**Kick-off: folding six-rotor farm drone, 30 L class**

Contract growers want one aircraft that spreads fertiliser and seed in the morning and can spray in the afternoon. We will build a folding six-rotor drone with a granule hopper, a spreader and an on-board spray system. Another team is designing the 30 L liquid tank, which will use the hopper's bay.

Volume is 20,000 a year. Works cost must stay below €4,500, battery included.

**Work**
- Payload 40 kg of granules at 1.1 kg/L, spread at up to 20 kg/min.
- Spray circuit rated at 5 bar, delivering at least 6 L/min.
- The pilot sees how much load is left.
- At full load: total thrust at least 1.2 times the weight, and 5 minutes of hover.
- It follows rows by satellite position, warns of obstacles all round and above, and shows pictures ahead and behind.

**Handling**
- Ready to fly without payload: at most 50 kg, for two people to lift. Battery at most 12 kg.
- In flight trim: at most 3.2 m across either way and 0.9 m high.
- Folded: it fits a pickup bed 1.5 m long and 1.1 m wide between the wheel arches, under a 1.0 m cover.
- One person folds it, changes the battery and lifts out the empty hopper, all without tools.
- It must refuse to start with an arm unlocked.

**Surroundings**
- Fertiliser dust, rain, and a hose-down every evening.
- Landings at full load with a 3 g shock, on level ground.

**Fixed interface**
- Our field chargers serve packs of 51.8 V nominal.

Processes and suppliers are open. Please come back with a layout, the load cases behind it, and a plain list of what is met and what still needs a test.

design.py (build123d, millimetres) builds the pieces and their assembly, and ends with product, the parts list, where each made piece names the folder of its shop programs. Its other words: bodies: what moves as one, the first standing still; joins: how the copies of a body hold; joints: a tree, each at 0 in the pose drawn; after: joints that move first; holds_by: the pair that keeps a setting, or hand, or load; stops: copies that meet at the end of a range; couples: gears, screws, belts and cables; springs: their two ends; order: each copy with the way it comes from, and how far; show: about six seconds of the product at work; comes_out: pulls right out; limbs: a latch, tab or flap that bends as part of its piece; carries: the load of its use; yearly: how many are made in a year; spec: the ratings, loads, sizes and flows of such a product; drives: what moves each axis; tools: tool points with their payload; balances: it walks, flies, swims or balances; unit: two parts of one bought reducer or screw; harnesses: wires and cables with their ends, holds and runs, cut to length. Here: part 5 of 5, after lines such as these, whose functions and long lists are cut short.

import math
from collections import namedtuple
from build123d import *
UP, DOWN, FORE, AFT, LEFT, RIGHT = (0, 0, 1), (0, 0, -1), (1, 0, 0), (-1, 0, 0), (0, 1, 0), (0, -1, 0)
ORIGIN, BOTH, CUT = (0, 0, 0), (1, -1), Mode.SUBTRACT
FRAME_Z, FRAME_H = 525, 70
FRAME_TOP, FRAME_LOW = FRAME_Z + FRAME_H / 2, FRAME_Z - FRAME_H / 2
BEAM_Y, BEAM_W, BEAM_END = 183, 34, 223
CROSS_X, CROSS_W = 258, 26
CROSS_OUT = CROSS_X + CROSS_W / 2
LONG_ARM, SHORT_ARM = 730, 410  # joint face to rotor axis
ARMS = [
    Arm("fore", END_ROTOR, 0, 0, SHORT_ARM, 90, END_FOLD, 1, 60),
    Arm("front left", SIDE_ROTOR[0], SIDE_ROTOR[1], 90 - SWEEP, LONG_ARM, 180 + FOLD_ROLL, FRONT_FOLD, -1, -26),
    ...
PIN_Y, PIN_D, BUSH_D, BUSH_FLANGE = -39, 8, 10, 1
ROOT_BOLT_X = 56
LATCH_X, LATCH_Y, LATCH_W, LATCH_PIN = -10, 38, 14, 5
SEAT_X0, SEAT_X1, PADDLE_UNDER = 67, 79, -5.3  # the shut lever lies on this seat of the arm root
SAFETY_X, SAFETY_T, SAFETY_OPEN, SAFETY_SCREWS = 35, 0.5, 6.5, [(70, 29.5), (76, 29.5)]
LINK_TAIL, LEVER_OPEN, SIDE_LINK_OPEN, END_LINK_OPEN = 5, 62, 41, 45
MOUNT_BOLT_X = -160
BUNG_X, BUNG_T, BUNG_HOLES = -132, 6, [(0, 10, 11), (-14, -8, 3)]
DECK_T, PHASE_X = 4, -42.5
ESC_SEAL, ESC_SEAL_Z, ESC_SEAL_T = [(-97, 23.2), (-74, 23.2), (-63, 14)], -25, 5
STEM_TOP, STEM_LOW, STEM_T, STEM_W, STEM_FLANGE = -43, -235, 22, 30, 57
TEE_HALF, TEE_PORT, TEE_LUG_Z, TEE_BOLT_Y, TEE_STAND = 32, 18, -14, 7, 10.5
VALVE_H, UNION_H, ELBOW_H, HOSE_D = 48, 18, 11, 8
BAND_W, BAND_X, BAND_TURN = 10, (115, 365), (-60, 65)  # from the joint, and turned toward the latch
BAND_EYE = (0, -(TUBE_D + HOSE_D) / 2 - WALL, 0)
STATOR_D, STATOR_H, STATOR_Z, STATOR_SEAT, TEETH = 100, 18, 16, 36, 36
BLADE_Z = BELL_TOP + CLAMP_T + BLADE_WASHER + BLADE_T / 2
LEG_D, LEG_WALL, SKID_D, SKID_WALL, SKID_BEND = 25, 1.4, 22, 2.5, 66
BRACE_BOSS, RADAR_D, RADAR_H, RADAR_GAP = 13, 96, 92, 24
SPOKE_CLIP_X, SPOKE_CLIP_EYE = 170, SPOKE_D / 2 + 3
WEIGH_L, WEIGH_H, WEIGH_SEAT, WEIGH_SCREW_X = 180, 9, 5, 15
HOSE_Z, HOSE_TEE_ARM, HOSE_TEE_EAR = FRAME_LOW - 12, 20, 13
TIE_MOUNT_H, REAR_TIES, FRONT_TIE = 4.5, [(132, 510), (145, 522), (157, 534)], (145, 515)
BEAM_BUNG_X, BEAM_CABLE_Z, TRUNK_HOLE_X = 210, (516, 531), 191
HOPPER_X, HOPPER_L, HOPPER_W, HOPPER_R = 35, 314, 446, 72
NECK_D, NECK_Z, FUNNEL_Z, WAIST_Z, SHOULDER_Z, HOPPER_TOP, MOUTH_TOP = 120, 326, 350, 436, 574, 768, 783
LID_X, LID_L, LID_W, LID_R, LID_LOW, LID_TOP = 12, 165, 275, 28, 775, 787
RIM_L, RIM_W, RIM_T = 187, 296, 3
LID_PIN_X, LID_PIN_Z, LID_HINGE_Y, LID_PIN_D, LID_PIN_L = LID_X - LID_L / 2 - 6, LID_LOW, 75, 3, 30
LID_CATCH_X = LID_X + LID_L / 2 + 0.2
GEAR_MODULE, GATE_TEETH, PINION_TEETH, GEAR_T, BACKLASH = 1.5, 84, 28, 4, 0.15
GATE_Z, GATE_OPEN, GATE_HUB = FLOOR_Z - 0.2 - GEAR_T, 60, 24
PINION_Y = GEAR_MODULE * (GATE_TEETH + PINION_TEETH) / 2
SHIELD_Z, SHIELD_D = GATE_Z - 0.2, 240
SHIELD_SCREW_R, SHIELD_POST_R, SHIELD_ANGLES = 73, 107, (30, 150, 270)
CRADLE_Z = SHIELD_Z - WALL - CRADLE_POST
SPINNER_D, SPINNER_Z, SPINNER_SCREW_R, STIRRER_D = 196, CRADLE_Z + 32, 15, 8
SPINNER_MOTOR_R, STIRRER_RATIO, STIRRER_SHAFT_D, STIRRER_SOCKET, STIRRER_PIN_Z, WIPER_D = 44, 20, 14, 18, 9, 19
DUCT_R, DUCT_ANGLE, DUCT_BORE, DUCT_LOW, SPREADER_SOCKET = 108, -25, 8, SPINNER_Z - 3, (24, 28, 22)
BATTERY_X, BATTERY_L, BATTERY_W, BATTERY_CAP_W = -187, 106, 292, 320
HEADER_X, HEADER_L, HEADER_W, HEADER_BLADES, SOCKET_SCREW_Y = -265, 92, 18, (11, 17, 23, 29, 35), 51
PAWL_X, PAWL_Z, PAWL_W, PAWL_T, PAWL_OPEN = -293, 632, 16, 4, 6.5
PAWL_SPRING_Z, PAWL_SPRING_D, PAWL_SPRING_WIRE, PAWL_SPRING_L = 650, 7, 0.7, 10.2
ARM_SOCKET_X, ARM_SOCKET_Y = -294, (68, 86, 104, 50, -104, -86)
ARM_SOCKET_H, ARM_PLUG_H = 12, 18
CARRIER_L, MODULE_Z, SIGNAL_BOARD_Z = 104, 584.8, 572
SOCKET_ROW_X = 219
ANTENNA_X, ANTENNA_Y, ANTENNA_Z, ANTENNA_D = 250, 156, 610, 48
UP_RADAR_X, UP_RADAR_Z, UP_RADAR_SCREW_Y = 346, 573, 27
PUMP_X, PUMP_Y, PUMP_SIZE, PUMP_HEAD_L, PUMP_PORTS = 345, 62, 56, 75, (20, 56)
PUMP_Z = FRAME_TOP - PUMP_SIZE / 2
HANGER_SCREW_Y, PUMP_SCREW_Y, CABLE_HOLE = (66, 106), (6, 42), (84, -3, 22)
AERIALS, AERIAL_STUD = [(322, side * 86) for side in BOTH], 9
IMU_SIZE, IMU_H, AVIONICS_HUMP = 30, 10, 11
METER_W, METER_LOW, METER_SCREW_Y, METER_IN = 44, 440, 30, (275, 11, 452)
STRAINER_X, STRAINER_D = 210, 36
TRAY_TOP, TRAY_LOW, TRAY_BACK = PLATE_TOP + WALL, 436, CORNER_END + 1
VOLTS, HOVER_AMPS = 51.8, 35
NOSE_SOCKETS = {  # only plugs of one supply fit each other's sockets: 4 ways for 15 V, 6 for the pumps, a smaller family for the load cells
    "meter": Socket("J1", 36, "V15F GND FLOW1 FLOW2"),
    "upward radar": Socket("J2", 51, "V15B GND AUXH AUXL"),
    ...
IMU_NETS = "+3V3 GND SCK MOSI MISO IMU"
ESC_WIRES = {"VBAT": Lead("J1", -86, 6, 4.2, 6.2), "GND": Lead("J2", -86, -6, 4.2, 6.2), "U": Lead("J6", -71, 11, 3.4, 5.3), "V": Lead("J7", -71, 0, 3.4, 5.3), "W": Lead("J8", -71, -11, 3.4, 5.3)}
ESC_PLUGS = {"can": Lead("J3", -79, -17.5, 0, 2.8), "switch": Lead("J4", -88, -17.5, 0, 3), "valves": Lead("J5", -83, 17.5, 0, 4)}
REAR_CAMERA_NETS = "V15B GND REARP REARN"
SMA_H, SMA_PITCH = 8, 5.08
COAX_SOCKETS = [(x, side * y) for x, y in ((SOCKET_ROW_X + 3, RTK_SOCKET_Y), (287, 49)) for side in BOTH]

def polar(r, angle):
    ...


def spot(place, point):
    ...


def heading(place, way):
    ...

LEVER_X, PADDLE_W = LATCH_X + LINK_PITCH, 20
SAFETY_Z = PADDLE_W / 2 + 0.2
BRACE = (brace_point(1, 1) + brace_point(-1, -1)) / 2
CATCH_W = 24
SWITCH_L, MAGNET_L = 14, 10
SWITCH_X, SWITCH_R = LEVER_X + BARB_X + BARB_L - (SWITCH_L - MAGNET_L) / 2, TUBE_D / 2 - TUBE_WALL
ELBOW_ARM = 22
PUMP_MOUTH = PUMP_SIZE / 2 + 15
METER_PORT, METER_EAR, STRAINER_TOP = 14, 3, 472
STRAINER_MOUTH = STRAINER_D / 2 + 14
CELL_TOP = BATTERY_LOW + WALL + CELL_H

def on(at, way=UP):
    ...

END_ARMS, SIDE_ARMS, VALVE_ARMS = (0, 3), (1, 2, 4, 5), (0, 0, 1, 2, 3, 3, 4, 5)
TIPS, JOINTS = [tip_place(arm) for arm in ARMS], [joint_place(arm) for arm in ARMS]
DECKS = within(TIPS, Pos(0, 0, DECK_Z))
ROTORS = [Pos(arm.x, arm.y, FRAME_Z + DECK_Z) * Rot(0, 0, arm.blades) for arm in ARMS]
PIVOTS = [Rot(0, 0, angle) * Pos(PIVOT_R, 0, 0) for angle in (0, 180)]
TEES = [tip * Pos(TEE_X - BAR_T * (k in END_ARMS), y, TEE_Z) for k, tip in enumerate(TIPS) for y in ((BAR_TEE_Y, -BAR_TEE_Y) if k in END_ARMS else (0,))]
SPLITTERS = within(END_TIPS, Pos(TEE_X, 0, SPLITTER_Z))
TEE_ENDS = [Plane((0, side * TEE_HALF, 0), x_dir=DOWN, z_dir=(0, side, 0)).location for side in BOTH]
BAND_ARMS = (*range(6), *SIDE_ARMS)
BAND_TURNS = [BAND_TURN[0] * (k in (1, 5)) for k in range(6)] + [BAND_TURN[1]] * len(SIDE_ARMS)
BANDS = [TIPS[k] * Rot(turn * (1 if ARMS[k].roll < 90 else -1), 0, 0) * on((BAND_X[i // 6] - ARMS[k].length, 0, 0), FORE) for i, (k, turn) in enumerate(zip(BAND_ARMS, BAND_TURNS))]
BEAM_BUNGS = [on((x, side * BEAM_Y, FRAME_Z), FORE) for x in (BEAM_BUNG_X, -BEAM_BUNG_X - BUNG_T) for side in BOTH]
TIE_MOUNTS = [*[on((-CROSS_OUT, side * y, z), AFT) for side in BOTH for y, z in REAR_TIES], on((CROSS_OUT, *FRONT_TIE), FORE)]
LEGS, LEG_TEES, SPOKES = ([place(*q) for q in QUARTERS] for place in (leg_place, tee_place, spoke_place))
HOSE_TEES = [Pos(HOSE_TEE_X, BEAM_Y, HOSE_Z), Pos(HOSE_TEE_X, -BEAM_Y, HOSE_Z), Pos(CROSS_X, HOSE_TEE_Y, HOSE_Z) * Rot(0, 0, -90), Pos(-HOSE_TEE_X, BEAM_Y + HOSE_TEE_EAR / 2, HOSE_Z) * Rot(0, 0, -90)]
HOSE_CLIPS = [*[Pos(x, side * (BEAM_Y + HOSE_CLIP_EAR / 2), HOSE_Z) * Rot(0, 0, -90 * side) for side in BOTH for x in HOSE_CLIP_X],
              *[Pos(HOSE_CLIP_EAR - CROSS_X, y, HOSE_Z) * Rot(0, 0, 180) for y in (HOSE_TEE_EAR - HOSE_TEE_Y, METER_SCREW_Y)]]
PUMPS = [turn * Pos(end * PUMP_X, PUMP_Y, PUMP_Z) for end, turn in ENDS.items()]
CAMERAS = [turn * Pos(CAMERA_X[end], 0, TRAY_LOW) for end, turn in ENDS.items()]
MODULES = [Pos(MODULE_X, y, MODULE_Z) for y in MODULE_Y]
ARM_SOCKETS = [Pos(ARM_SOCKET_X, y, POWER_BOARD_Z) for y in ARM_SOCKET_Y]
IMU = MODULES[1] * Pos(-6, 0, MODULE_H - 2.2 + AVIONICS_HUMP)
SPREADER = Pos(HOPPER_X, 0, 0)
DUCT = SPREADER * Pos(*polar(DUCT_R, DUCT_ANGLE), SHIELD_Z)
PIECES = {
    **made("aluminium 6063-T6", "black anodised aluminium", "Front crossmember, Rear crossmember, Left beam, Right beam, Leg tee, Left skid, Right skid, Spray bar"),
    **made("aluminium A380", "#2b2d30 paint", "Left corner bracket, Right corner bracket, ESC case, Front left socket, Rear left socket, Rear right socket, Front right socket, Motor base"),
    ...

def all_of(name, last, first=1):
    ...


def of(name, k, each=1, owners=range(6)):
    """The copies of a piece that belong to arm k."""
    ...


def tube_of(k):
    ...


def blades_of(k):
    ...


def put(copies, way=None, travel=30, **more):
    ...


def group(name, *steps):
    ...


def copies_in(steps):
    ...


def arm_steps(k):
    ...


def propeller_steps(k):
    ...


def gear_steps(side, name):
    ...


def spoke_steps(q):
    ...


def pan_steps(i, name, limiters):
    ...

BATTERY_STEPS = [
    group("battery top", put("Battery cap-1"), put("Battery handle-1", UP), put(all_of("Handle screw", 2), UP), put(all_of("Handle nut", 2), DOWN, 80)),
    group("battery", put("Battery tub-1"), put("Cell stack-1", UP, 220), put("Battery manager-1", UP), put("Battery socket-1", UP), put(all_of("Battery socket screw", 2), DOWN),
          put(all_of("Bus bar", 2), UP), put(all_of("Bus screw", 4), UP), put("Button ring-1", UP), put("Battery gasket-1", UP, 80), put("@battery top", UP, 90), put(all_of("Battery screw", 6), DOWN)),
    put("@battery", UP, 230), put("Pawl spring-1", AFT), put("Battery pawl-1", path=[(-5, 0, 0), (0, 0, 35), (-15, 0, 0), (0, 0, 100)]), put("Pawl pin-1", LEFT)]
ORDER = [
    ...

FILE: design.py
    put(all_of("Hose tee", 4) + all_of("Hose clip", 6), DOWN), put(all_of("Hose tee screw", 4) + all_of("Hose clip screw", 6), DOWN),
    put(all_of("Tie mount", 6), AFT), put("Tie mount-7", FORE),
    put("Flow meter-1", DOWN, 70), put(all_of("Meter screw", 2), DOWN), put("Strainer-1", DOWN, 40), put(all_of("Strainer screw", 2), DOWN, 12),
    *gear_steps(0, "Left"), *gear_steps(1, "Right"), *[step for q in range(4) for step in spoke_steps(q)],
    put("Brace shell-1", UP), put("Brace shell-2", DOWN), put(all_of("Brace bolt", 4), UP, 40), put(all_of("Brace nut", 4), DOWN), put("Radar-1", DOWN), put(all_of("Radar screw", 4), UP),
    group("Front pan", *pan_steps(0, "Front", (1, 4)), put(all_of("Aerial", 2), DOWN), put(all_of("Aerial nut", 2), UP, 140)), group("Rear pan", *pan_steps(1, "Rear", (2, 3))),
    put("@Front pan", FORE, 200), put("@Rear pan", AFT, 200), put(all_of("Cover post", 4), UP),
    *[step for i in (0, 1) for step in (group(f"pump {i + 1}", put(of("Pump", i) + of("Pump rotor", i)), put(of("Pump hanger", i), UP), put(of("Pump screw", i, 2), UP)),
                                        put(f"@pump {i + 1}", UP, 90), put(of("Hanger screw", i, 2), UP))],
    *[step for k in range(6) for step in arm_steps(k)],
    group("power board", put("Power board-1"), put("Battery header-1", UP), put("Header gasket-1", UP, 50), put(all_of("Arm socket", 6), DOWN)),
    group("catch", put("Battery loop-1"), put(all_of("Loop nut", 4, 3), DOWN)),
    group("power module", put("Power housing-1"), put(all_of("Housing limiter", 3, 2), UP), put("@catch", UP), put(all_of("Loop nut", 2), DOWN), put("@power board", DOWN, 60),
          put("Power floor-1", DOWN), put(all_of("Power board screw", 6), DOWN), put(all_of("Arm plug", 6), DOWN)),
    put("@power module", UP, 40),
    group("signal board", put("Signal board-1"), put(all_of("Module socket", 3), UP), put(all_of("Coax socket", 4), DOWN)),
    group("carrier", put("Carrier-1"), put(["Housing limiter-1", "Housing limiter-4"], UP), put("@signal board", DOWN), put("Carrier floor-1", DOWN),
          put(all_of("Signal board screw", 6), DOWN), put("Carrier vent-1", DOWN), put("Upward radar-1", UP), put(all_of("Upward radar screw", 2), UP)),
    put("@carrier", UP, 50), put(all_of("Antenna post", 2), UP), put(all_of("Housing limiter", 8, 5), UP),
    put(all_of("Housing screw", 8), UP), put(all_of("Antenna", 2), UP), put(all_of("Module gasket", 3), UP),
    group("radio module", put("Finned case-1"), put("Radio board-1", DOWN), put(all_of("Module board screw", 2), DOWN)), put("@radio module", UP),
    group("avionics module", put("Avionics case-1"), put("Inertial unit-1", DOWN), put("Flight board-1", DOWN), put(all_of("Flight board screw", 2), DOWN)), put("@avionics module", UP),
    group("spray module", put("Finned case-2"), put("Spray board-1", DOWN), put(all_of("Module board screw", 4, 3), DOWN)), put("@spray module", UP), put(all_of("Module screw", 12), UP),
    put("Front cover-1", UP, 120), put("Rear cover-1", UP, 60), put(all_of("Cover screw", 4), UP),
    *[step for k in range(6) for step in propeller_steps(k)],
    group("spinner", put("Motor cradle-1"), put(["Spreader motor-1", "Spreader rotor-1", "Stirrer shaft-1"], UP), put(all_of("Cradle screw", 6, 4), DOWN), put("Spreader disc-1", UP), put(all_of("Disc screw", 3), UP)),
    group("shield", put("Spreader shield-1"), put(all_of("Cradle post", 3), DOWN), put(all_of("Post screw", 3), UP), put(all_of("Shield bolt", 3), DOWN)),
    group("outlet", put("Spreader housing-1"), put("Stirrer wiper-1", UP), put(["Servo-1", "Servo shaft-1"], UP), put(all_of("Servo screw", 2), UP), put("Gate-1", DOWN), put("Pinion-1", DOWN), put("Pinion screw-1", DOWN)),
    group("spreader", put("@shield"), put("@outlet", UP), put("@spinner", DOWN, 70), put(all_of("Cradle screw", 3), DOWN), put("Stirrer-1", UP, 60), put("Stirrer pin-1", LEFT, 130),
          put("Spreader socket-1", UP)),
    group("hopper", put("Hopper-1"), put("Hopper rim-1", UP), put("Hopper collar-1", DOWN), put("@spreader", DOWN, 70),
          *[put(f"Shield nut-{k}", path=[(0, 0, 7), (*polar(150, angle), 0)]) for k, angle in enumerate(SHIELD_ANGLES, 1)],
          put("Hopper lid-1", UP), put("Lid pin-1", LEFT, 35), put("Lid pin-2", RIGHT, 35)),
    put("@hopper", UP, 470),
    *BATTERY_STEPS,
]

# ---------------------------------------------------------------- bodies, joins and joints

BLADE_FOLD, PARK_SPLAY, LID_OPEN = 90, 12, 149
BRACKETS = ("Centre bracket-1", "Left corner bracket-1", "Left corner bracket-2", "Centre bracket-2", "Right corner bracket-1", "Right corner bracket-2")
PINNED = [member for k, end in zip(SIDE_ARMS, ("Front", "Rear", "Rear", "Front")) for member in (BRACKETS[k], f"{end} crossmember-1")]
LUGS = ("Carrier-1", "Power housing-1", "Power housing-1", "Carrier-1", "Antenna post-1", "Antenna post-1", "Antenna post-2", "Antenna post-2", "Front tray-1", "Rear tray-1", "Rear tray-1", "Front tray-1")


def arm_bodies(k):
    name, blades = ARMS[k].name, blades_of(k)
    rotor = [c for piece in ("Motor bell", "Magnet ring", "Motor shaft", "Inner spacer", "Shaft washer", "Shaft screw") for c in of(piece, k)] + of("Bearing inner", k, 2)
    rotor += [c for c in copies_in(propeller_steps(k)) if c not in blades]
    link, lever = of("Latch link", k, 2) + of("Latch rivet", k, 2), of("Latch lever", k) + of("Fold magnet", k)
    return {f"{name} arm": [c for c in copies_in(arm_steps(k)) if c not in rotor + link + lever], f"{name} link": link, f"{name} lever": lever,
            f"{name} rotor": rotor, f"{name} blade 1": blades[:1], f"{name} blade 2": blades[1:]}


def arm_joins(k):
    n, tube = k + 1, tube_of(k)
    return [[f"Arm root-{n}", tube, "glue"], [f"Motor mount-{n}", tube, "glue"], [f"Fold switch-{n}", tube, "glue"], [f"Cable bung-{n}", tube, "press"],
            [f"Fold magnet-{n}", f"Latch lever-{n}", "glue"], [f"Thermal pad-{n}", f"ESC case-{n}", "glue"],
            [f"ESC seal-{n}", f"ESC lid-{n}", "press"], [f"ESC vent-{n}", f"ESC lid-{n}", "glue"], [f"Light pipe-{n}", f"ESC case-{n}", "glue"],
            [f"Stator-{n}", f"Motor base-{n}", "glue"], [f"Magnet ring-{n}", f"Motor bell-{n}", "glue"], [f"Motor shaft-{n}", f"Motor bell-{n}", "press"],
            *[[bush, f"Arm root-{n}", "press"] for bush in of("Hinge bush", k, 2)], *[[ring, f"Motor base-{n}", "glue"] for ring in of("Bearing outer", k, 2)],
            *[[ring, f"Motor shaft-{n}", "press"] for ring in of("Bearing inner", k, 2) + of("Inner spacer", k)],
            *[[band, tube, "press"] for band in of("Hose band", k, 1, BAND_ARMS)], [f"Arm socket-{n}", "Power board-1", "solder"],
            [f"Arm plug-{n}", f"Arm socket-{n}", "press"]]  # a latched plug that comes out by hand


def hinge(name, on_body, at, axis, moves=None, **more):
    return {"name": name, "type": "hinge", "on": on_body, "moves": moves or name, "at": at, "axis": axis, **more}


def park_angle(arm):
    splay = math.copysign(PARK_SPLAY, arm.x * arm.y) if arm.y else 0
    return (arm.heading + 90 - arm.blades + splay) % 360


def blades_back(arm):
    return {f"{arm.name} blade 1": BLADE_FOLD, f"{arm.name} blade 2": -BLADE_FOLD}


def parked(arm):
    """The rotor turned square to its arm, with both blades laid back along it."""
    return {f"{arm.name} rotor": park_angle(arm)} | blades_back(arm)


def link_open(arm):
    return SIDE_LINK_OPEN if arm.y else END_LINK_OPEN


def released(arm):
    return {f"{arm.name} catch": SAFETY_OPEN}


def safety_limb(k):
    return {"name": f"{ARMS[k].name} catch", "of": f"Safety catch-{k + 1}", "box": [(SAFETY_X - 1, 20, -1), (SEAT_X0, 50, 2)],
            "at": spot(JOINTS[k], (SEAT_X0, LATCH_Y, SAFETY_Z)), "axis": heading(JOINTS[k], LEFT), "range": [0, SAFETY_OPEN]}


def unlatched(arm):
    return released(arm) | {f"{arm.name} lever": LEVER_OPEN, f"{arm.name} link": link_open(arm)}


def folded(arm):
    return unlatched(arm) | parked(arm) | {f"{arm.name} fold": arm.fold}


def arm_joints(k):
    arm, joint, name = ARMS[k], JOINTS[k], ARMS[k].name
    first = {1: folded(ARMS[2]), 5: folded(ARMS[4])}.get(k, {})  # the rear arms fold before the front arms
    return [hinge(f"{name} link", "frame", spot(joint, (LATCH_X, LATCH_Y, 0)), heading(joint, UP), range=[0, link_open(arm)], after=released(arm) | {f"{name} lever": LEVER_OPEN}, holds_by="hand"),
            hinge(f"{name} lever", f"{name} link", spot(joint, (LEVER_X, LATCH_Y, 0)), heading(joint, UP), range=[0, LEVER_OPEN], after=released(arm),
                  holds_by=[f"Latch lever-{k + 1}", f"Latch screw-{k + 1}"]),
            hinge(f"{name} fold", "frame", spot(joint, (0, PIN_Y, 0)), heading(joint, DOWN), f"{name} arm", range=[0, arm.fold], after=first | unlatched(arm) | parked(arm),
                  holds_by=[f"Latch lever-{k + 1}", f"Latch screw-{k + 1}"]),
            hinge(f"{name} rotor", f"{name} arm", spot(ROTORS[k], (0, 0, STATOR_Z)), UP),
            *[hinge(f"{name} blade {i}", f"{name} rotor", spot(ROTORS[k] * pivot, (0, 0, BLADE_Z)), UP, range=[-BLADE_FOLD, BLADE_FOLD],
                    holds_by=[of("Blade washer", k, 4)[2 * i - 1], blades_of(k)[i - 1]]) for i, pivot in enumerate(PIVOTS, 1)]]


def running(turns):
    return {**{f"{arm.name} rotor": 360 * turns * arm.hand for arm in ARMS}, "spreader": 240 * turns}


# ---------------------------------------------------------------- wiring and hoses
#
# Rails
#   VBAT  51.8 V (58.8 full), 210 A in hover, 365 A at full thrust, parts for 400 A: cells > battery manager (switch, fuse) > blade connector > power board.
#         The manager's button switches everything off. Every converter on it is a 100 V part, behind a suppressor that clamps at 97 V.
#   VFC   VBAT behind a 1 A fuse of its own on the power board > trunk > a 5 V converter that feeds nothing but +5V.
#   VAUX  VBAT behind a 10 A fuse on the power board > trunk, 2 x 0.5 mm2 > signal board, and from there behind branch fuses:
#         pumps 2 x 80 W (VP1, VP2, 4 A), spreader 150 W (VSP, 5 A) with the servo's 12 V converter (VGATE), and the other converters (VIN, 2 A).
#   V15   three 1 A converters that limit their own current: all-round radar (V15R, 0.8 A), front camera and flow meter (V15F, 0.6 A),
#         rear camera and upward radar (V15B, 0.8 A).
#   +12V  each speed controller makes its own 1 A for gates, valves and lamps.
#   +5V   two 1 A converters, from VFC and from VIN, joined by diodes: flight and radio modules, 0.8 A. The second also feeds the spray module (V5S).
# Buses
#   CAN   flight board, radio, battery and speed controllers.   AUX   a second CAN bus for the radars and the spray board.
# Loads and inputs
#   rotor motors   bridge on the ESC board, 35 A in hover, 60 A at most, commanded over CAN   "arm" and "phase"
#   valves         low-side switches on the ESC board                                         "valves"
#   fold switches  input on the ESC board; an open lever bars the start                       "fold switch"
#   pumps, spreader motor, gate servo   own drivers, PWM from the spray board                 "pump", "Spreader"
#   flow meter, load cells              spray board                                           "Meter", "scale"
#   radars, RTK antennas                flight board, over AUX and two receivers              "Radar", "Upward radar", "RTK"
#   cameras                             radio board                                           "Camera", "Rear camera", "Trunk"
#   link aerials, damped gyro           radio board, flight board                             "aerial", "Inertial unit"

CABLE_D = {"2x0.14": 2.8, "3x0.14": 3, "4x0.14": 3.9, "3x0.25": 4.3, "4x0.5": 5.7, "7x0.5": 6.8, "10x0.5": 8.3}
COLOURS = {"VAUX": "red", "VP1": "red", "VP2": "red", "VSP": "red", "VFC": "violet", "VGATE": "orange", "AUXH": "yellow", "AUXL": "green",
           "+12V": "orange", "+3V3": "red", "EXCITE": "red", "GND": "black", "CANH": "yellow", "CANL": "green"}
TEES_ON, ARMS_ON = "Strainer screw-2", "Latch rivet-12"  # steps of the order
ARM_CABLE_R, ARM_CABLE_L = 5.8, (720, 840, 845, 615, 850, 840)


def lead(copy, at, out, place=Location(), by="lead", **more):
    return {"on": copy, "by": by, "at": spot(place, at), "out": heading(place, out), **more}


def socket(board, ref, **more):
    return {"board": board, "ref": ref, **more}


def coax_end(n):
    return lead(f"Coax socket-{n}", (*COAX_SOCKETS[n - 1], SIGNAL_BOARD_Z - SMA_H), DOWN, by="SMA")


def tie(copy, at, along, place=Location(), how="tie"):
    return {how: copy, "at": spot(place, at), "along": heading(place, along)}


def way(place, *points):
    return [spot(place, point) for point in points]


def cable(nets, first, second, mm2=0.14, amps=0, start=1):
    """A jacketed cable from pin to like pin; its supply cores carry the amps."""
    cores = [[net, str(pin + start), str(pin + 1), COLOURS.get("+12V" if "V15" in net else net, ("white", "blue")[pin % 2]), amps * (net[0] in "+V" or net == "GND")] for pin, net in enumerate(nets.split()) if net != "-"]
    size = f"{len(cores)}x{mm2}"
    return {"kind": f"{size} {'' if len(cores) % 2 else 'twisted pair '}cable", "d": CABLE_D[size], "from": first, "to": second, "cores": cores}


def cross_tie(n, r=ARM_CABLE_R):
    return tie(f"Tie mount-{n}", (0, 0, TIE_MOUNT_H + r), FORE, TIE_MOUNTS[n - 1]) | {"after": ARMS_ON}


def beam_hold(side, z, end=1):
    i = 2 * BOTH.index(end) + BOTH.index(side)
    return tie(f"Beam bung-{i + 1}", (0, z - FRAME_Z, BUNG_T / 2), UP, BEAM_BUNGS[i], "by") | {"after": ARMS_ON}


def into_beam(side, z):
    return [(-274, side * 173, z), (-250, side * 184, z)]


def along_beam(side, z, length):
    return [["rear", length, *into_beam(side, z), "back"], {"via": ["back", 429, "beam"], "cover": "braid"}]


def through_slot(end):
    return [(end * x, y, z) for x, y, z in ((296, 46, 482), (302, 22, 466), (314, 2, 484), (332, 0, 512), (370, 0, FRAME_Z))]


def frame_way(k):
    """The holds of an arm cable on the frame, its runs from the plug to the last of them, and its way from there into the joint."""
    side, (low, high) = math.copysign(1, ARM_SOCKET_Y[k]), BEAM_CABLE_Z
    if k == 0:
        holds = {"rear": cross_tie(1), "back": beam_hold(1, low, -1), "beam": beam_hold(1, low), "front": cross_tie(7)}
        runs = [["plug", 90, (-291, 90, 506), "rear"], *along_beam(1, low, 110), ["beam", 96, (266, 178, 514), "front"]]
        return holds, runs, [(285, 85, 503), *through_slot(1)]
    if k == 3:
        return {}, [], through_slot(-1)
    if k in (1, 5):
        holds = {"rear": cross_tie(2 if side > 0 else 5), "back": beam_hold(side, high, -1), "beam": beam_hold(side, high)}
        return holds, [["plug", 76, "rear"], *along_beam(side, high, 98)], [(248, side * 195, high)]
    return {"rear": cross_tie(3 if side > 0 else 6)}, [["plug", 72, (-293, side * 124, 522), "rear"]], []


def esc_plug(board, name):
    return socket(board, ESC_PLUGS[name].ref, fitted_in_place=True)


def through_seal(name):
    wire = (ESC_WIRES | ESC_PLUGS)[name]
    return [(wire.x, wire.y, z) for z in (ESC_SEAL_Z + ESC_SEAL_T + 4, ESC_SEAL_Z)]


def arm_wiring(k):
    arm, n, tip, joint = ARMS[k], k + 1, TIPS[k], JOINTS[k]
    name, esc, bung, bung_x = arm.name.capitalize(), f"ESC board-{k + 1}", f"Cable bung-{k + 1}", BUNG_X + BUNG_T / 2
    holds, on_frame, into_joint = frame_way(k)
    slack = [(x, *polar(15, 180 + (x - ROOT_BOLT_X) * 3)) for x in range(ROOT_BOLT_X, arm.length - 210, 30)]
    pins = {str(pin): spot(ARM_SOCKETS[k], (x, y, -ARM_SOCKET_H - ARM_PLUG_H)) for pin, (x, y) in enumerate(((3.3, 0), (-3.3, 0), (0, 3), (0, -3)), 1)}
    valves, later = of("Valve", k, 1, VALVE_ARMS), {"after": f"Tee nut-{2 * n}"}
    phases = {"U": 5.6, "V": 0, "W": -5.6}
    soldered = {net: socket(esc, wire.ref, after=f"ESC board screw-{4 * n}") for net, wire in ESC_WIRES.items()}
    stem_tie = (-STEM_T / 2 - 2.5, 0, -150) if k in END_ARMS else (0, STEM_W / 2 + 1.5, -130)
    return [
        {"name": f"{name} arm", "after": f"@{arm.name} motor",
         "ends": {"plug": lead(f"Arm plug-{n}", (0, 0, -ARM_SOCKET_H - ARM_PLUG_H), DOWN, ARM_SOCKETS[k], "mould", pins=pins, after="@power module",
                               fitted_in_place=True),  # crimp contacts that click into the plug after threading
                  "VBAT": soldered["VBAT"], "GND": soldered["GND"], "can": esc_plug(esc, "can")},
         "holds": holds | {"bung": tie(bung, (bung_x, *BUNG_HOLES[0][:2]), FORE, tip, "by")},
         "runs": [*on_frame, {"via": [["plug", *holds][-1], ARM_CABLE_L[k], *into_joint, *way(joint, (-20, 0, 0), *slack), *way(tip, (MOUNT_BOLT_X, 0, 11)), "bung"], "cover": "braid"},
                  *[["bung", 115, *way(tip, (-92, side * 6, 17), (-72, side * 6, 8), *through_seal(net)), net] for net, side in (("VBAT", 1), ("GND", -1))],
                  ["bung", 108, *way(tip, (-85, -14, 14), *through_seal("can")), "can"]],
         "wires": [["VBAT", "plug.1", "VBAT.1", "AWG8 red silicone", 60], ["GND", "plug.2", "GND.1", "AWG8 black silicone", 60]], "cables": [cable("CANH CANL", "plug", "can", start=3)]},
        *[{"name": f"{name} phase {net}", "after": f"@{arm.name} motor", "ends": {"esc": soldered[net], "coil": lead(f"Stator-{n}", (PHASE_X, y, STATOR_Z - 3), DOWN, DECKS[k])},
           "runs": [["coil", 104, *way(tip, (-40, y, 14), (-50, 1.5 * y, -2), *through_seal(net)), "esc"]], "wires": [[net, "esc.1", "coil.1", "AWG10 black silicone", 49]]} for net, y in phases.items()],
        {"name": f"{name} fold switch", "after": f"Motor mount-{n}",
         "ends": {"esc": esc_plug(esc, "switch"), "switch": lead(f"Fold switch-{n}", (SWITCH_X + SWITCH_L, SWITCH_R - 2.4, 0), FORE, joint, row=heading(joint, UP))},
         "holds": {"bung": tie(bung, (bung_x, *BUNG_HOLES[1][:2]), FORE, tip, "by")},
         "runs": [["switch", 238 if k in END_ARMS else 566, "bung", 82, *way(tip, (-100, -16, 4), *through_seal("switch")), "esc"]], "cables": [cable("+3V3 FOLD GND", "esc", "switch")]},
        {"name": f"{name} valves", "after": f"@{arm.name} motor",
         "ends": {"esc": esc_plug(esc, "valves"), **{valve: lead(valve, (-28, 0, TEE_PORT + 27), UP, TEES[int(valve[-1]) - 1], "JST GH 2", row=heading(tip, LEFT), keyed="by a labelled sleeve", **later) for valve in valves}},
         "holds": {"stem": tie(f"Nozzle stem-{n}", stem_tie, UP, tip) | later},
         "runs": [{"via": ["esc", 220 if k in END_ARMS else 200, *way(tip, *through_seal("valves")[::-1], (-68, 19, 0), (-53, 19, -20), (-52, 18, -58), *[(-40, 14, -120)] * (k in END_ARMS)), "stem"],
                   "cover": "shrink"},
                  *[["stem", 120 if k in END_ARMS else 72, valve] for valve in valves]],
         "cables": [cable(f"+12V VALVE{i + 1}", "esc", valve, amps=0.35, start=2 * i + 1) for i, valve in enumerate(valves)]},
    ]


def nose_lead(name, end, run, holds=None, mm2=0.14, amps=0, after="@carrier"):
    plug = NOSE_SOCKETS[name]
    return {"name": name.capitalize(), "after": after, "ends": {"board": socket("Signal board-1", plug.ref, keyed="by a labelled sleeve", after="@carrier"), "unit": end}, "holds": holds or {},
            "runs": [["unit", *run, "board"]], "cables": [cable(plug.nets, "board", "unit", mm2, amps)]}


def cable_hole(side, y, z):
    return [(x, side * CABLE_HOLE[0] + y, FRAME_Z + CABLE_HOLE[1] + z) for x in (CROSS_OUT + 3, CROSS_OUT - CROSS_W - 3)]

def side_wiring(i, side, name):
    return [
        nose_lead(f"{name} pump", lead(f"Pump-{i}", (PUMP_X - PUMP_SIZE / 2, side * 124, PUMP_Z), AFT), [140, (294, side * 104, 528), *cable_hole(side, 4 * side, 3)], mm2=0.5, amps=1.6),
        nose_lead(f"{name} scale", lead(f"Weighing bar-{i}", (HOPPER_X + WEIGH_L / 2, side * BEAM_Y, FRAME_TOP + 5), FORE),
                  [180, (170, side * 176, 564), (182, side * 161, 556), (198, side * 130, 530), (214, side * 102, 530)]),
        {"name": f"{name.capitalize()} RTK", "after": "Antenna-2",
         "ends": {"antenna": lead(f"Antenna-{i}", (ANTENNA_X, side * ANTENNA_Y, ANTENNA_Z - 8), DOWN), "board": coax_end(i)},
         "runs": [["antenna", 142, (246, side * 151, 574), (230, side * 150, 567), (222, side * 146, 545), (222, side * 128, 526), "board"]],
         "cables": [{"kind": "coax RG178", "d": 1.8, "from": "antenna", "to": "board"}]},
        {"name": f"{name.capitalize()} aerial", "after": ARMS_ON, "ends": {"aerial": lead(f"Aerial-{i}", (*AERIALS[i - 1], TRAY_LOW + AERIAL_STUD), UP), "board": coax_end(i + 2)},
         "runs": [["aerial", 180, (312, side * 112, 478), (296, side * 84, 496), (287, side * 53, 520), "board"]], "cables": [{"kind": "coax RG178", "d": 1.8, "from": "aerial", "to": "board"}]},
    ]


def hose(name, first, second, run, holds=None, after=TEES_ON):
    return {"name": f"{name} hose", "after": after, "ends": {"in": first, "out": second}, "holds": holds or {}, "runs": [["in", *run, "out"]],
            "cables": [{"kind": "white PU hose 8x6", "d": HOSE_D, "from": "in", "to": "out"}]}


def port(copy, at, out, place=Location()):
    return lead(copy, at, out, place, "fitting")


def tee_port(n, out):
    return port(f"Hose tee-{n}", Vector(out) * HOSE_TEE_ARM, out, HOSE_TEES[n - 1])


def valve_port(i):
    return port(f"Valve-{i + 1}", (0, 0, TEE_PORT + VALVE_H), UP, TEES[i])


def clips(*numbers):
    return {f"clip {n}": tie(f"Hose clip-{n}", ORIGIN, LEFT, HOSE_CLIPS[n - 1], "by") for n in numbers}


def arm_hose(k, start, run, holds=None):
    """From the frame, past the hinge and under the tube, to the arm's valve or splitter."""
    tip, bands = TIPS[k], [i for i, owner in enumerate(BAND_ARMS) if owner == k]
    ties = {name: tie(f"Hose band-{i + 1}", BAND_EYE, UP, BANDS[i], "by") | {"after": ARMS_ON} for name, i in zip(("root", "tip"), bands)}
    if k in END_ARMS:
        e = END_ARMS.index(k)
        end, rest = port(f"Hose elbow-{e + 1}", (-ELBOW_ARM, 0, TEE_PORT + ELBOW_H), AFT, SPLITTERS[e]), [270, *way(tip, (-195, 0, -76))]
    else:
        between = [266, *way(tip, (sum(BAND_X) / 2 - LONG_ARM, 0, BAND_EYE[1] - 1))] if BAND_TURNS[k] else [254]
        end, rest = valve_port(VALVE_ARMS.index(k)), [*between, "tip", 400, *way(BANDS[bands[1]], (0, BAND_EYE[1] - 5, 80)), *way(tip, (-190, 0, -78), (-60, 0, -92))]
    return hose(ARMS[k].name.capitalize(), start, end | {"after": ARMS_ON}, [*run, "root", *rest], (holds or {}) | ties)


def side_hoses(i, side, name):
    inlet, outlet = (port(f"Pump-{i}", (0, y, -PUMP_MOUTH), DOWN, PUMPS[i - 1]) for y in PUMP_PORTS[::-1])
    x, y, z = METER_IN
    return [hose(f"{name} suction", port("Strainer-1", (STRAINER_X, side * STRAINER_MOUTH, z), (0, side, 0)), inlet, [220, (235, side * 102, z), (315, side * 118, z)], after=ARMS_ON),
            hose(f"{name} pressure", outlet, port("Flow meter-1", (x + METER_PORT, side * y, z), FORE), [134, (343, side * 50, z)], after=ARMS_ON)]


def meter_port(side):
    return port("Flow meter-1", (CROSS_X - 14, side * (METER_W / 2 + METER_PORT), HOSE_Z), (0, side, 0))


SPREADER_NETS = NOSE_SOCKETS["spreader"].nets.split()
HARNESSES = [
    *[harness for k in range(6) for harness in arm_wiring(k)], *side_wiring(1, 1, "left"), *side_wiring(2, -1, "right"),
    nose_lead("trunk", socket("Power board-1", "J8", fitted_in_place=True), [138, (-292, -92, 484), "rear", 672, *into_beam(-1, BEAM_CABLE_Z[0]),
                                                                               *[(x, -BEAM_Y, BEAM_CABLE_Z[0]) for x in (-BEAM_BUNG_X, 0, 150)], (180, -182, 519), (192, -164, 522), (208, -112, 514), (217, -78, 520)],
              {"rear": cross_tie(4, 4)}, 0.5, 3, ARMS_ON),
    nose_lead("meter", lead("Flow meter-1", (SOCKET_ROW_X, METER_W / 2, 500), LEFT), [70], amps=0.1),
    nose_lead("upward radar", lead("Upward radar-1", (UP_RADAR_X - 16, 21.6, UP_RADAR_Z + 8), LEFT), [200, (320, 50, 570), (302, 56, 540), *cable_hole(1, -4, 3)], amps=0.35),
    nose_lead("camera", lead("Camera-1", (0, 0, 4), UP, CAMERAS[0]), [255, (355, 25, 474), (318, 58, 488), (298, 80, 514), *cable_hole(1, 0, -4)], amps=0.7),
    nose_lead("radar", lead("Radar-1", (RADAR_D / 2 + 10, 0, -RADAR_GAP - 6), FORE, on(BRACE)), [135, "spoke", 255, "knee", 132, "hip", 265, (205, -110, 462), (204, -66, 505)],
              {"spoke": tie("Spoke clip-1", (SPOKE_CLIP_X, SPOKE_CLIP_EYE, 0), FORE, SPOKES[3], "by"), "knee": tie("Front leg-2", (LEG_D / 2 + 2.2, 0, 240), UP, LEGS[3]),
               "hip": tie("Front leg-2", (LEG_D / 2 + 2.2, 0, 110), UP, LEGS[3])}, amps=1),
    {"name": "Rear camera", "after": "@power module", "ends": {"camera": lead("Camera-2", (0, 0, 4), UP, CAMERAS[1]), "board": socket("Power board-1", "J9")},
     "runs": [["camera", 150, (-318, -24, 462), (-298, -54, 500), "board"]], "cables": [cable(REAR_CAMERA_NETS, "board", "camera", amps=0.7)]},
    {"name": "Inertial unit", "after": "Inertial unit-1", "ends": {"board": socket("Flight board-1", "J2"), "unit": lead("Inertial unit-1", (-8, 0, -IMU_H), DOWN, IMU, row=LEFT)},
     "runs": [["unit", 56, *way(MODULES[1], (0, 12, 8)), "board"]],
     "wires": [[net, f"board.{pin}", f"unit.{pin}", f"AWG30 {COLOURS.get(net, 'white')} silicone", 0.03] for pin, net in enumerate(IMU_NETS.split(), 1)]},
    nose_lead("spreader", lead("Spreader socket-1", (SPREADER_SOCKET[0] / 2, 0, SPREADER_SOCKET[2] / 2), FORE, DUCT, "Deutsch 8", row=LEFT, after="@hopper"),
              [266, (215, -46, 374), (200, -46, 420), (196, -42, 470), (202, -36, 510)], mm2=0.5, amps=3),
    {"name": "Spreader motor", "after": "Spreader socket-1",
     "ends": {"socket": lead("Spreader socket-1", ORIGIN, DOWN, DUCT, "solder", row=LEFT, pitch=1.8),  # soldered and potted once it is through the duct
              "motor": lead("Spreader motor-1", (SPINNER_MOTOR_R, 0, CRADLE_Z + 4), FORE, SPREADER * Rot(0, 0, DUCT_ANGLE))},
     "runs": [["motor", 108, *way(DUCT, (0, 0, DUCT_LOW - SHIELD_Z)), "socket"]], "cables": [cable(" ".join(SPREADER_NETS[:4]), "socket", "motor", 0.5, 3)]},
    {"name": "Gate servo", "after": "Spreader socket-1",
     "ends": {"socket": lead("Spreader socket-1", (0, SPREADER_SOCKET[1] / 2, SPREADER_SOCKET[2] / 2), LEFT, DUCT), "servo": lead("Servo-1", (30, PINION_Y, NECK_Z + 24), FORE, SPREADER)},
     "runs": [["servo", 160, *way(SPREADER, (88, 50, 354)), "socket"]], "cables": [cable(" ".join(SPREADER_NETS[4:]), "socket", "servo", 0.25, 1, start=5)]},
    {"name": "Battery data", "after": "Battery socket screw-2",
     "ends": {"manager": lead("Battery manager-1", (BATTERY_X - 17, 0, CELL_TOP + 15), AFT, row=LEFT), "socket": lead("Battery socket-1", (HEADER_X + 11, 0, CELL_TOP + 15), FORE, by="JST PH 3", row=LEFT)},
     "runs": [["manager", 50, "socket"]], "cables": [cable("CANH CANL GND", "manager", "socket")]},
    *side_hoses(1, 1, "Left"), *side_hoses(2, -1, "Right"),
    hose("Left feed", meter_port(1), tee_port(1, RIGHT), [152]), hose("Right feed", meter_port(-1), tee_port(3, AFT), [47]), hose("Right cross", tee_port(3, RIGHT), tee_port(2, LEFT), [102]),
    hose("Left beam", tee_port(1, AFT), tee_port(4, LEFT), [86, "clip 1", 142, "clip 2", 86], clips(1, 2)),
    arm_hose(0, tee_port(3, LEFT), [335, (312, -76, 480), (350, -36, 482), (400, -22, 480), (450, -6, 462)]),
    arm_hose(1, tee_port(1, LEFT), [208, (203, 272, 494)]), arm_hose(2, tee_port(4, AFT), [270, (-205, 280, 440)]),
    arm_hose(3, tee_port(4, RIGHT), [104, (-228, 165, 474), "clip 5", 84, (-250, 71, 475), "clip 6", 375, (-268, -20, 478), (-345, -24, 480), (-450, -6, 462)], clips(5, 6)),
    arm_hose(4, tee_port(2, AFT), [86, "clip 3", 142, "clip 4", 338, (-160, -205, 468), (-215, -270, 452)], clips(3, 4)), arm_hose(5, tee_port(2, RIGHT), [208, (203, -272, 494)]),
    *[hose(f"{ARMS[k].name.capitalize()} branch {j + 1}", port(f"Hose union-{2 * e + j + 1}", (0, 0, UNION_H), UP, SPLITTERS[e] * TEE_ENDS[j]), valve_port(VALVE_ARMS.index(k) + j), [62], after=ARMS_ON)
      for e, k in enumerate(END_ARMS) for j in (0, 1)],
]
product = {
    "name": "Agricultural hexacopter drone, 30 L class",
    "yearly": 20000,
    "pieces": PIECES,
    "bodies": {
        "frame": [],
        **{name: copies for k in range(6) for name, copies in arm_bodies(k).items()},
        "left pump": ["Pump rotor-1"], "right pump": ["Pump rotor-2"],
        "spreader": ["Spreader rotor-1", "Spreader disc-1", *all_of("Disc screw", 3)], "stirrer": ["Stirrer shaft-1", "Stirrer-1", "Stirrer pin-1"],
        "gate": ["Gate-1"], "gate servo": ["Servo shaft-1", "Pinion-1", "Pinion screw-1"], "lid": ["Hopper lid-1"],
        "battery": [c for c in copies_in(BATTERY_STEPS) if c != "Battery pawl-1"], "pawl": ["Battery pawl-1"],
    },
    "joins": [
        *[join for k in range(6) for join in arm_joins(k)],
        *[[bumper, f"{name} skid-1", "press"] for side, name in enumerate(("Left", "Right")) for bumper in of("Bumper", side, 2)],
        *[[mount, "Rear crossmember-1", "glue"] for mount in all_of("Tie mount", 6)], ["Tie mount-7", "Front crossmember-1", "glue"],
        *[[bung, f"{name} beam-1", "press"] for bung, name in zip(all_of("Beam bung", 4), ("Left", "Right") * 2)],
        *[[f"Guide sleeve-{n + 1}", ("Left beam-1", "Right beam-1")[n // 2 % 2], "glue"] for n in range(12)],
        *[[f"Bracket sleeve-{n + 1}", ("Front crossmember-1", "Rear crossmember-1")[n // 4], "glue"] for n in range(8)],
        *[[grommet, "Front crossmember-1", "snap"] for grommet in all_of("Grommet", 4)], ["Grommet-5", "Right beam-1", "snap"],
        *[[jaw, rest, "glue"] for jaw, rest in zip(all_of("Rest jaw", 4), all_of("Upper rest", 2) + all_of("Lower rest", 2))],
        ["Battery header-1", "Power board-1", "solder"], ["Spoke clip-1", "Front right spoke-1", "clamp"],
        *[[pin, f"Corner plate-{i // 2 + 1}", "press"] for i, pin in enumerate(all_of("Frame pin", 16))],
        *[[pin, member, "press"] for pin, member in zip(all_of("Frame pin", 16), PINNED * 2)],
        *[[bush, lug, "press"] for bush, lug in zip(all_of("Housing limiter", 8) + all_of("Tray limiter", 4), LUGS)],
        ["Power floor-1", "Power housing-1", "glue"], ["Carrier floor-1", "Carrier-1", "glue"], ["Carrier vent-1", "Carrier floor-1", "glue"], ["Inertial unit-1", "Avionics case-1", "glue"],
        ["Stirrer wiper-1", "Spreader housing-1", "press"], ["Stirrer pin-1", "Stirrer shaft-1", "press"], ["Spreader socket-1", "Spreader shield-1", "glue"],
        ["Hopper-1", "Weighing bar-1", "rests"], ["Hopper-1", "Weighing bar-2", "rests"],  # it lifts out between its guides once the spreader is unplugged
        ["Hopper rim-1", "Hopper-1", "weld"], ["Lid pin-1", "Hopper rim-1", "press"], ["Lid pin-2", "Hopper rim-1", "press"],
        ["Hopper collar-1", "Hopper-1", "weld"], *[[part, "Signal board-1", "solder"] for part in all_of("Module socket", 3) + all_of("Coax socket", 4)],
        ["Cell stack-1", "Battery tub-1", "glue"], ["Pawl pin-1", "Battery cap-1", "press"],
        ["Battery manager-1", "Cell stack-1", "solder"],  # the cells' tabs are laser-welded to it
    ],
    "joints": [
        *[joint for k in range(6) for joint in arm_joints(k)],
        *[hinge(f"{name} pump", "frame", spot(place, (0, PUMP_HEAD_L, 0)), heading(place, LEFT)) for name, place in zip(("left", "right"), PUMPS)],
        hinge("spreader", "frame", (HOPPER_X, 0, SPINNER_Z), UP), hinge("stirrer", "frame", (HOPPER_X, 0, SPINNER_Z), UP),
        hinge("gate servo", "frame", (HOPPER_X, PINION_Y, NECK_Z), DOWN, range=[0, GATE_OPEN * GATE_TEETH / PINION_TEETH]),
        hinge("gate", "frame", (HOPPER_X, 0, GATE_Z), UP, range=[0, GATE_OPEN]),
        hinge("lid", "frame", (LID_PIN_X, 0, LID_PIN_Z), RIGHT, range=[0, LID_OPEN], after={"lid catch": 6}, holds_by="hand"),
        {"name": "battery", "type": "slide", "on": "frame", "moves": "battery", "at": (BATTERY_X, 0, FRAME_Z), "axis": UP, "range": [0, 220], "after": {"pawl": PAWL_OPEN}, "comes_out": True, "holds_by": "hand"},
        hinge("pawl", "battery", (PAWL_X, 0, PAWL_Z), LEFT, range=[0, PAWL_OPEN]),
    ],
    "limbs": [{"name": "lid catch", "of": "Hopper rim-1", "box": [(LID_CATCH_X - 1.5, -CATCH_W, HOPPER_TOP + RIM_T + 0.5), (LID_CATCH_X + 4, CATCH_W, LID_TOP + 6)],
               "at": (LID_CATCH_X + 1.3, 0, HOPPER_TOP + RIM_T), "axis": LEFT, "range": [0, 6]}, *[safety_limb(k) for k in range(6)]],
    "stops": [*[{"joint": f"{arm.name} fold", "at": 0, "between": [f"Arm root-{k + 1}", BRACKETS[k]]} for k, arm in enumerate(ARMS)],
              *[{"joint": f"{arm.name} lever", "at": 0, "between": [f"Latch lever-{k + 1}", f"Arm root-{k + 1}"]} for k, arm in enumerate(ARMS)],
              {"joint": "lid", "at": 0, "between": ["Hopper lid-1", "Hopper-1"]},
              {"joint": "battery", "at": 0, "between": ["Battery tub-1", "Battery guide-1"]},
              {"joint": "pawl", "at": 0, "between": ["Battery pawl-1", "Battery cap-1"]}],
    "couples": [{"follows": "gate", "drive": "gate servo", "ratio": PINION_TEETH / GATE_TEETH, "between": ["Gate-1", "Pinion-1"]},
                {"follows": "stirrer", "drive": "spreader", "ratio": 1 / STIRRER_RATIO, "between": ["Stirrer shaft-1", "Spreader rotor-1"], "unit": True}],
    "springs": [{"copy": "Pawl spring-1", "from": ["pawl", (PAWL_X + PAWL_T / 2, 0, PAWL_SPRING_Z)], "to": ["battery", (PAWL_X + PAWL_T / 2 + PAWL_SPRING_L, 0, PAWL_SPRING_Z)]}],
    "drives": [  # speeds are without load; a propeller takes the rotor motor's peak torque at 2,830 rpm
        *[{"joint": f"{arm.name} rotor", "by": [f"Stator-{k + 1}", f"Magnet ring-{k + 1}"], "rated": 7.4, "peak": 8.7, "speed": 3990 * 6} for k, arm in enumerate(ARMS)],
        *[{"joint": f"{name} pump", "by": [f"Pump-{k}", f"Pump rotor-{k}"], "rated": 0.25, "peak": 0.5, "speed": 3000 * 6} for k, name in ((1, "left"), (2, "right"))],
        {"joint": "spreader", "by": ["Spreader motor-1", "Spreader rotor-1"], "rated": 1.1, "peak": 1.8, "speed": 1300 * 6},
        {"joint": "gate servo", "by": ["Servo-1", "Servo shaft-1"], "rated": 0.5, "peak": 1, "speed": 300},
    ],
    "tools": [{"on": "Hopper-1", "at": (HOPPER_X, 0, SHOULDER_Z), "payload_kg": 40}],
    "carries": [{"on": ["Weighing bar-1", "Weighing bar-2"], "newtons": 400}],
    "balances": True,
    "harnesses": HARNESSES,
    "order": ORDER,
    "show": [
        {"move": {"lid catch": 6}, "seconds": 0.2}, {"move": {"lid": 100}, "seconds": 0.6}, {"move": {"lid": 0}, "seconds": 0.6}, {"move": {"lid catch": 0}, "seconds": 0.2},
        {"move": running(0.5) | {"gate servo": 180}, "seconds": 0.6},
        {"move": running(2) | {"left pump": 360, "right pump": 360}, "seconds": 1.2, "steady": True},
        {"move": {f"{arm.name} rotor": 360 * 3 * arm.hand + park_angle(arm) - 360 * (arm.hand > 0) for arm in ARMS} | {"gate servo": 0}, "seconds": 0.6},
        {"move": {f"{arm.name} catch": SAFETY_OPEN for arm in ARMS}, "seconds": 0.2},
        {"move": {f"{arm.name} lever": LEVER_OPEN for arm in ARMS}, "seconds": 0.3},
        {"move": {f"{arm.name} link": link_open(arm) for arm in ARMS} | {f"{arm.name} catch": 0 for arm in ARMS}
         | {joint: angle for arm in ARMS for joint, angle in blades_back(arm).items()}, "seconds": 0.5},
        *[{"move": {f"{arm.name} fold": arm.fold for arm in arms}, "seconds": 0.8} for arms in (ARMS[:1] + ARMS[2:5], ARMS[1::4])],
    ],
    "spec": {
        "grams": 44000,
        "size": [None, None, 790], "volts": VOLTS,
        "loads": [{"on": "Motor mount-2", "newtons": 183, "way": UP, "at": spot(DECKS[1], ORIGIN)}],  # full thrust on a long arm
        "flows": [{"of": "water", "bar": 5, "in": spot(TEES[2], (0, 0, TEE_PORT + VALVE_H - 2)), "out": spot(TEES[2] * TEE_ENDS[0], (27, 0, ELBOW_H)), "bore": 4}],
    },
}
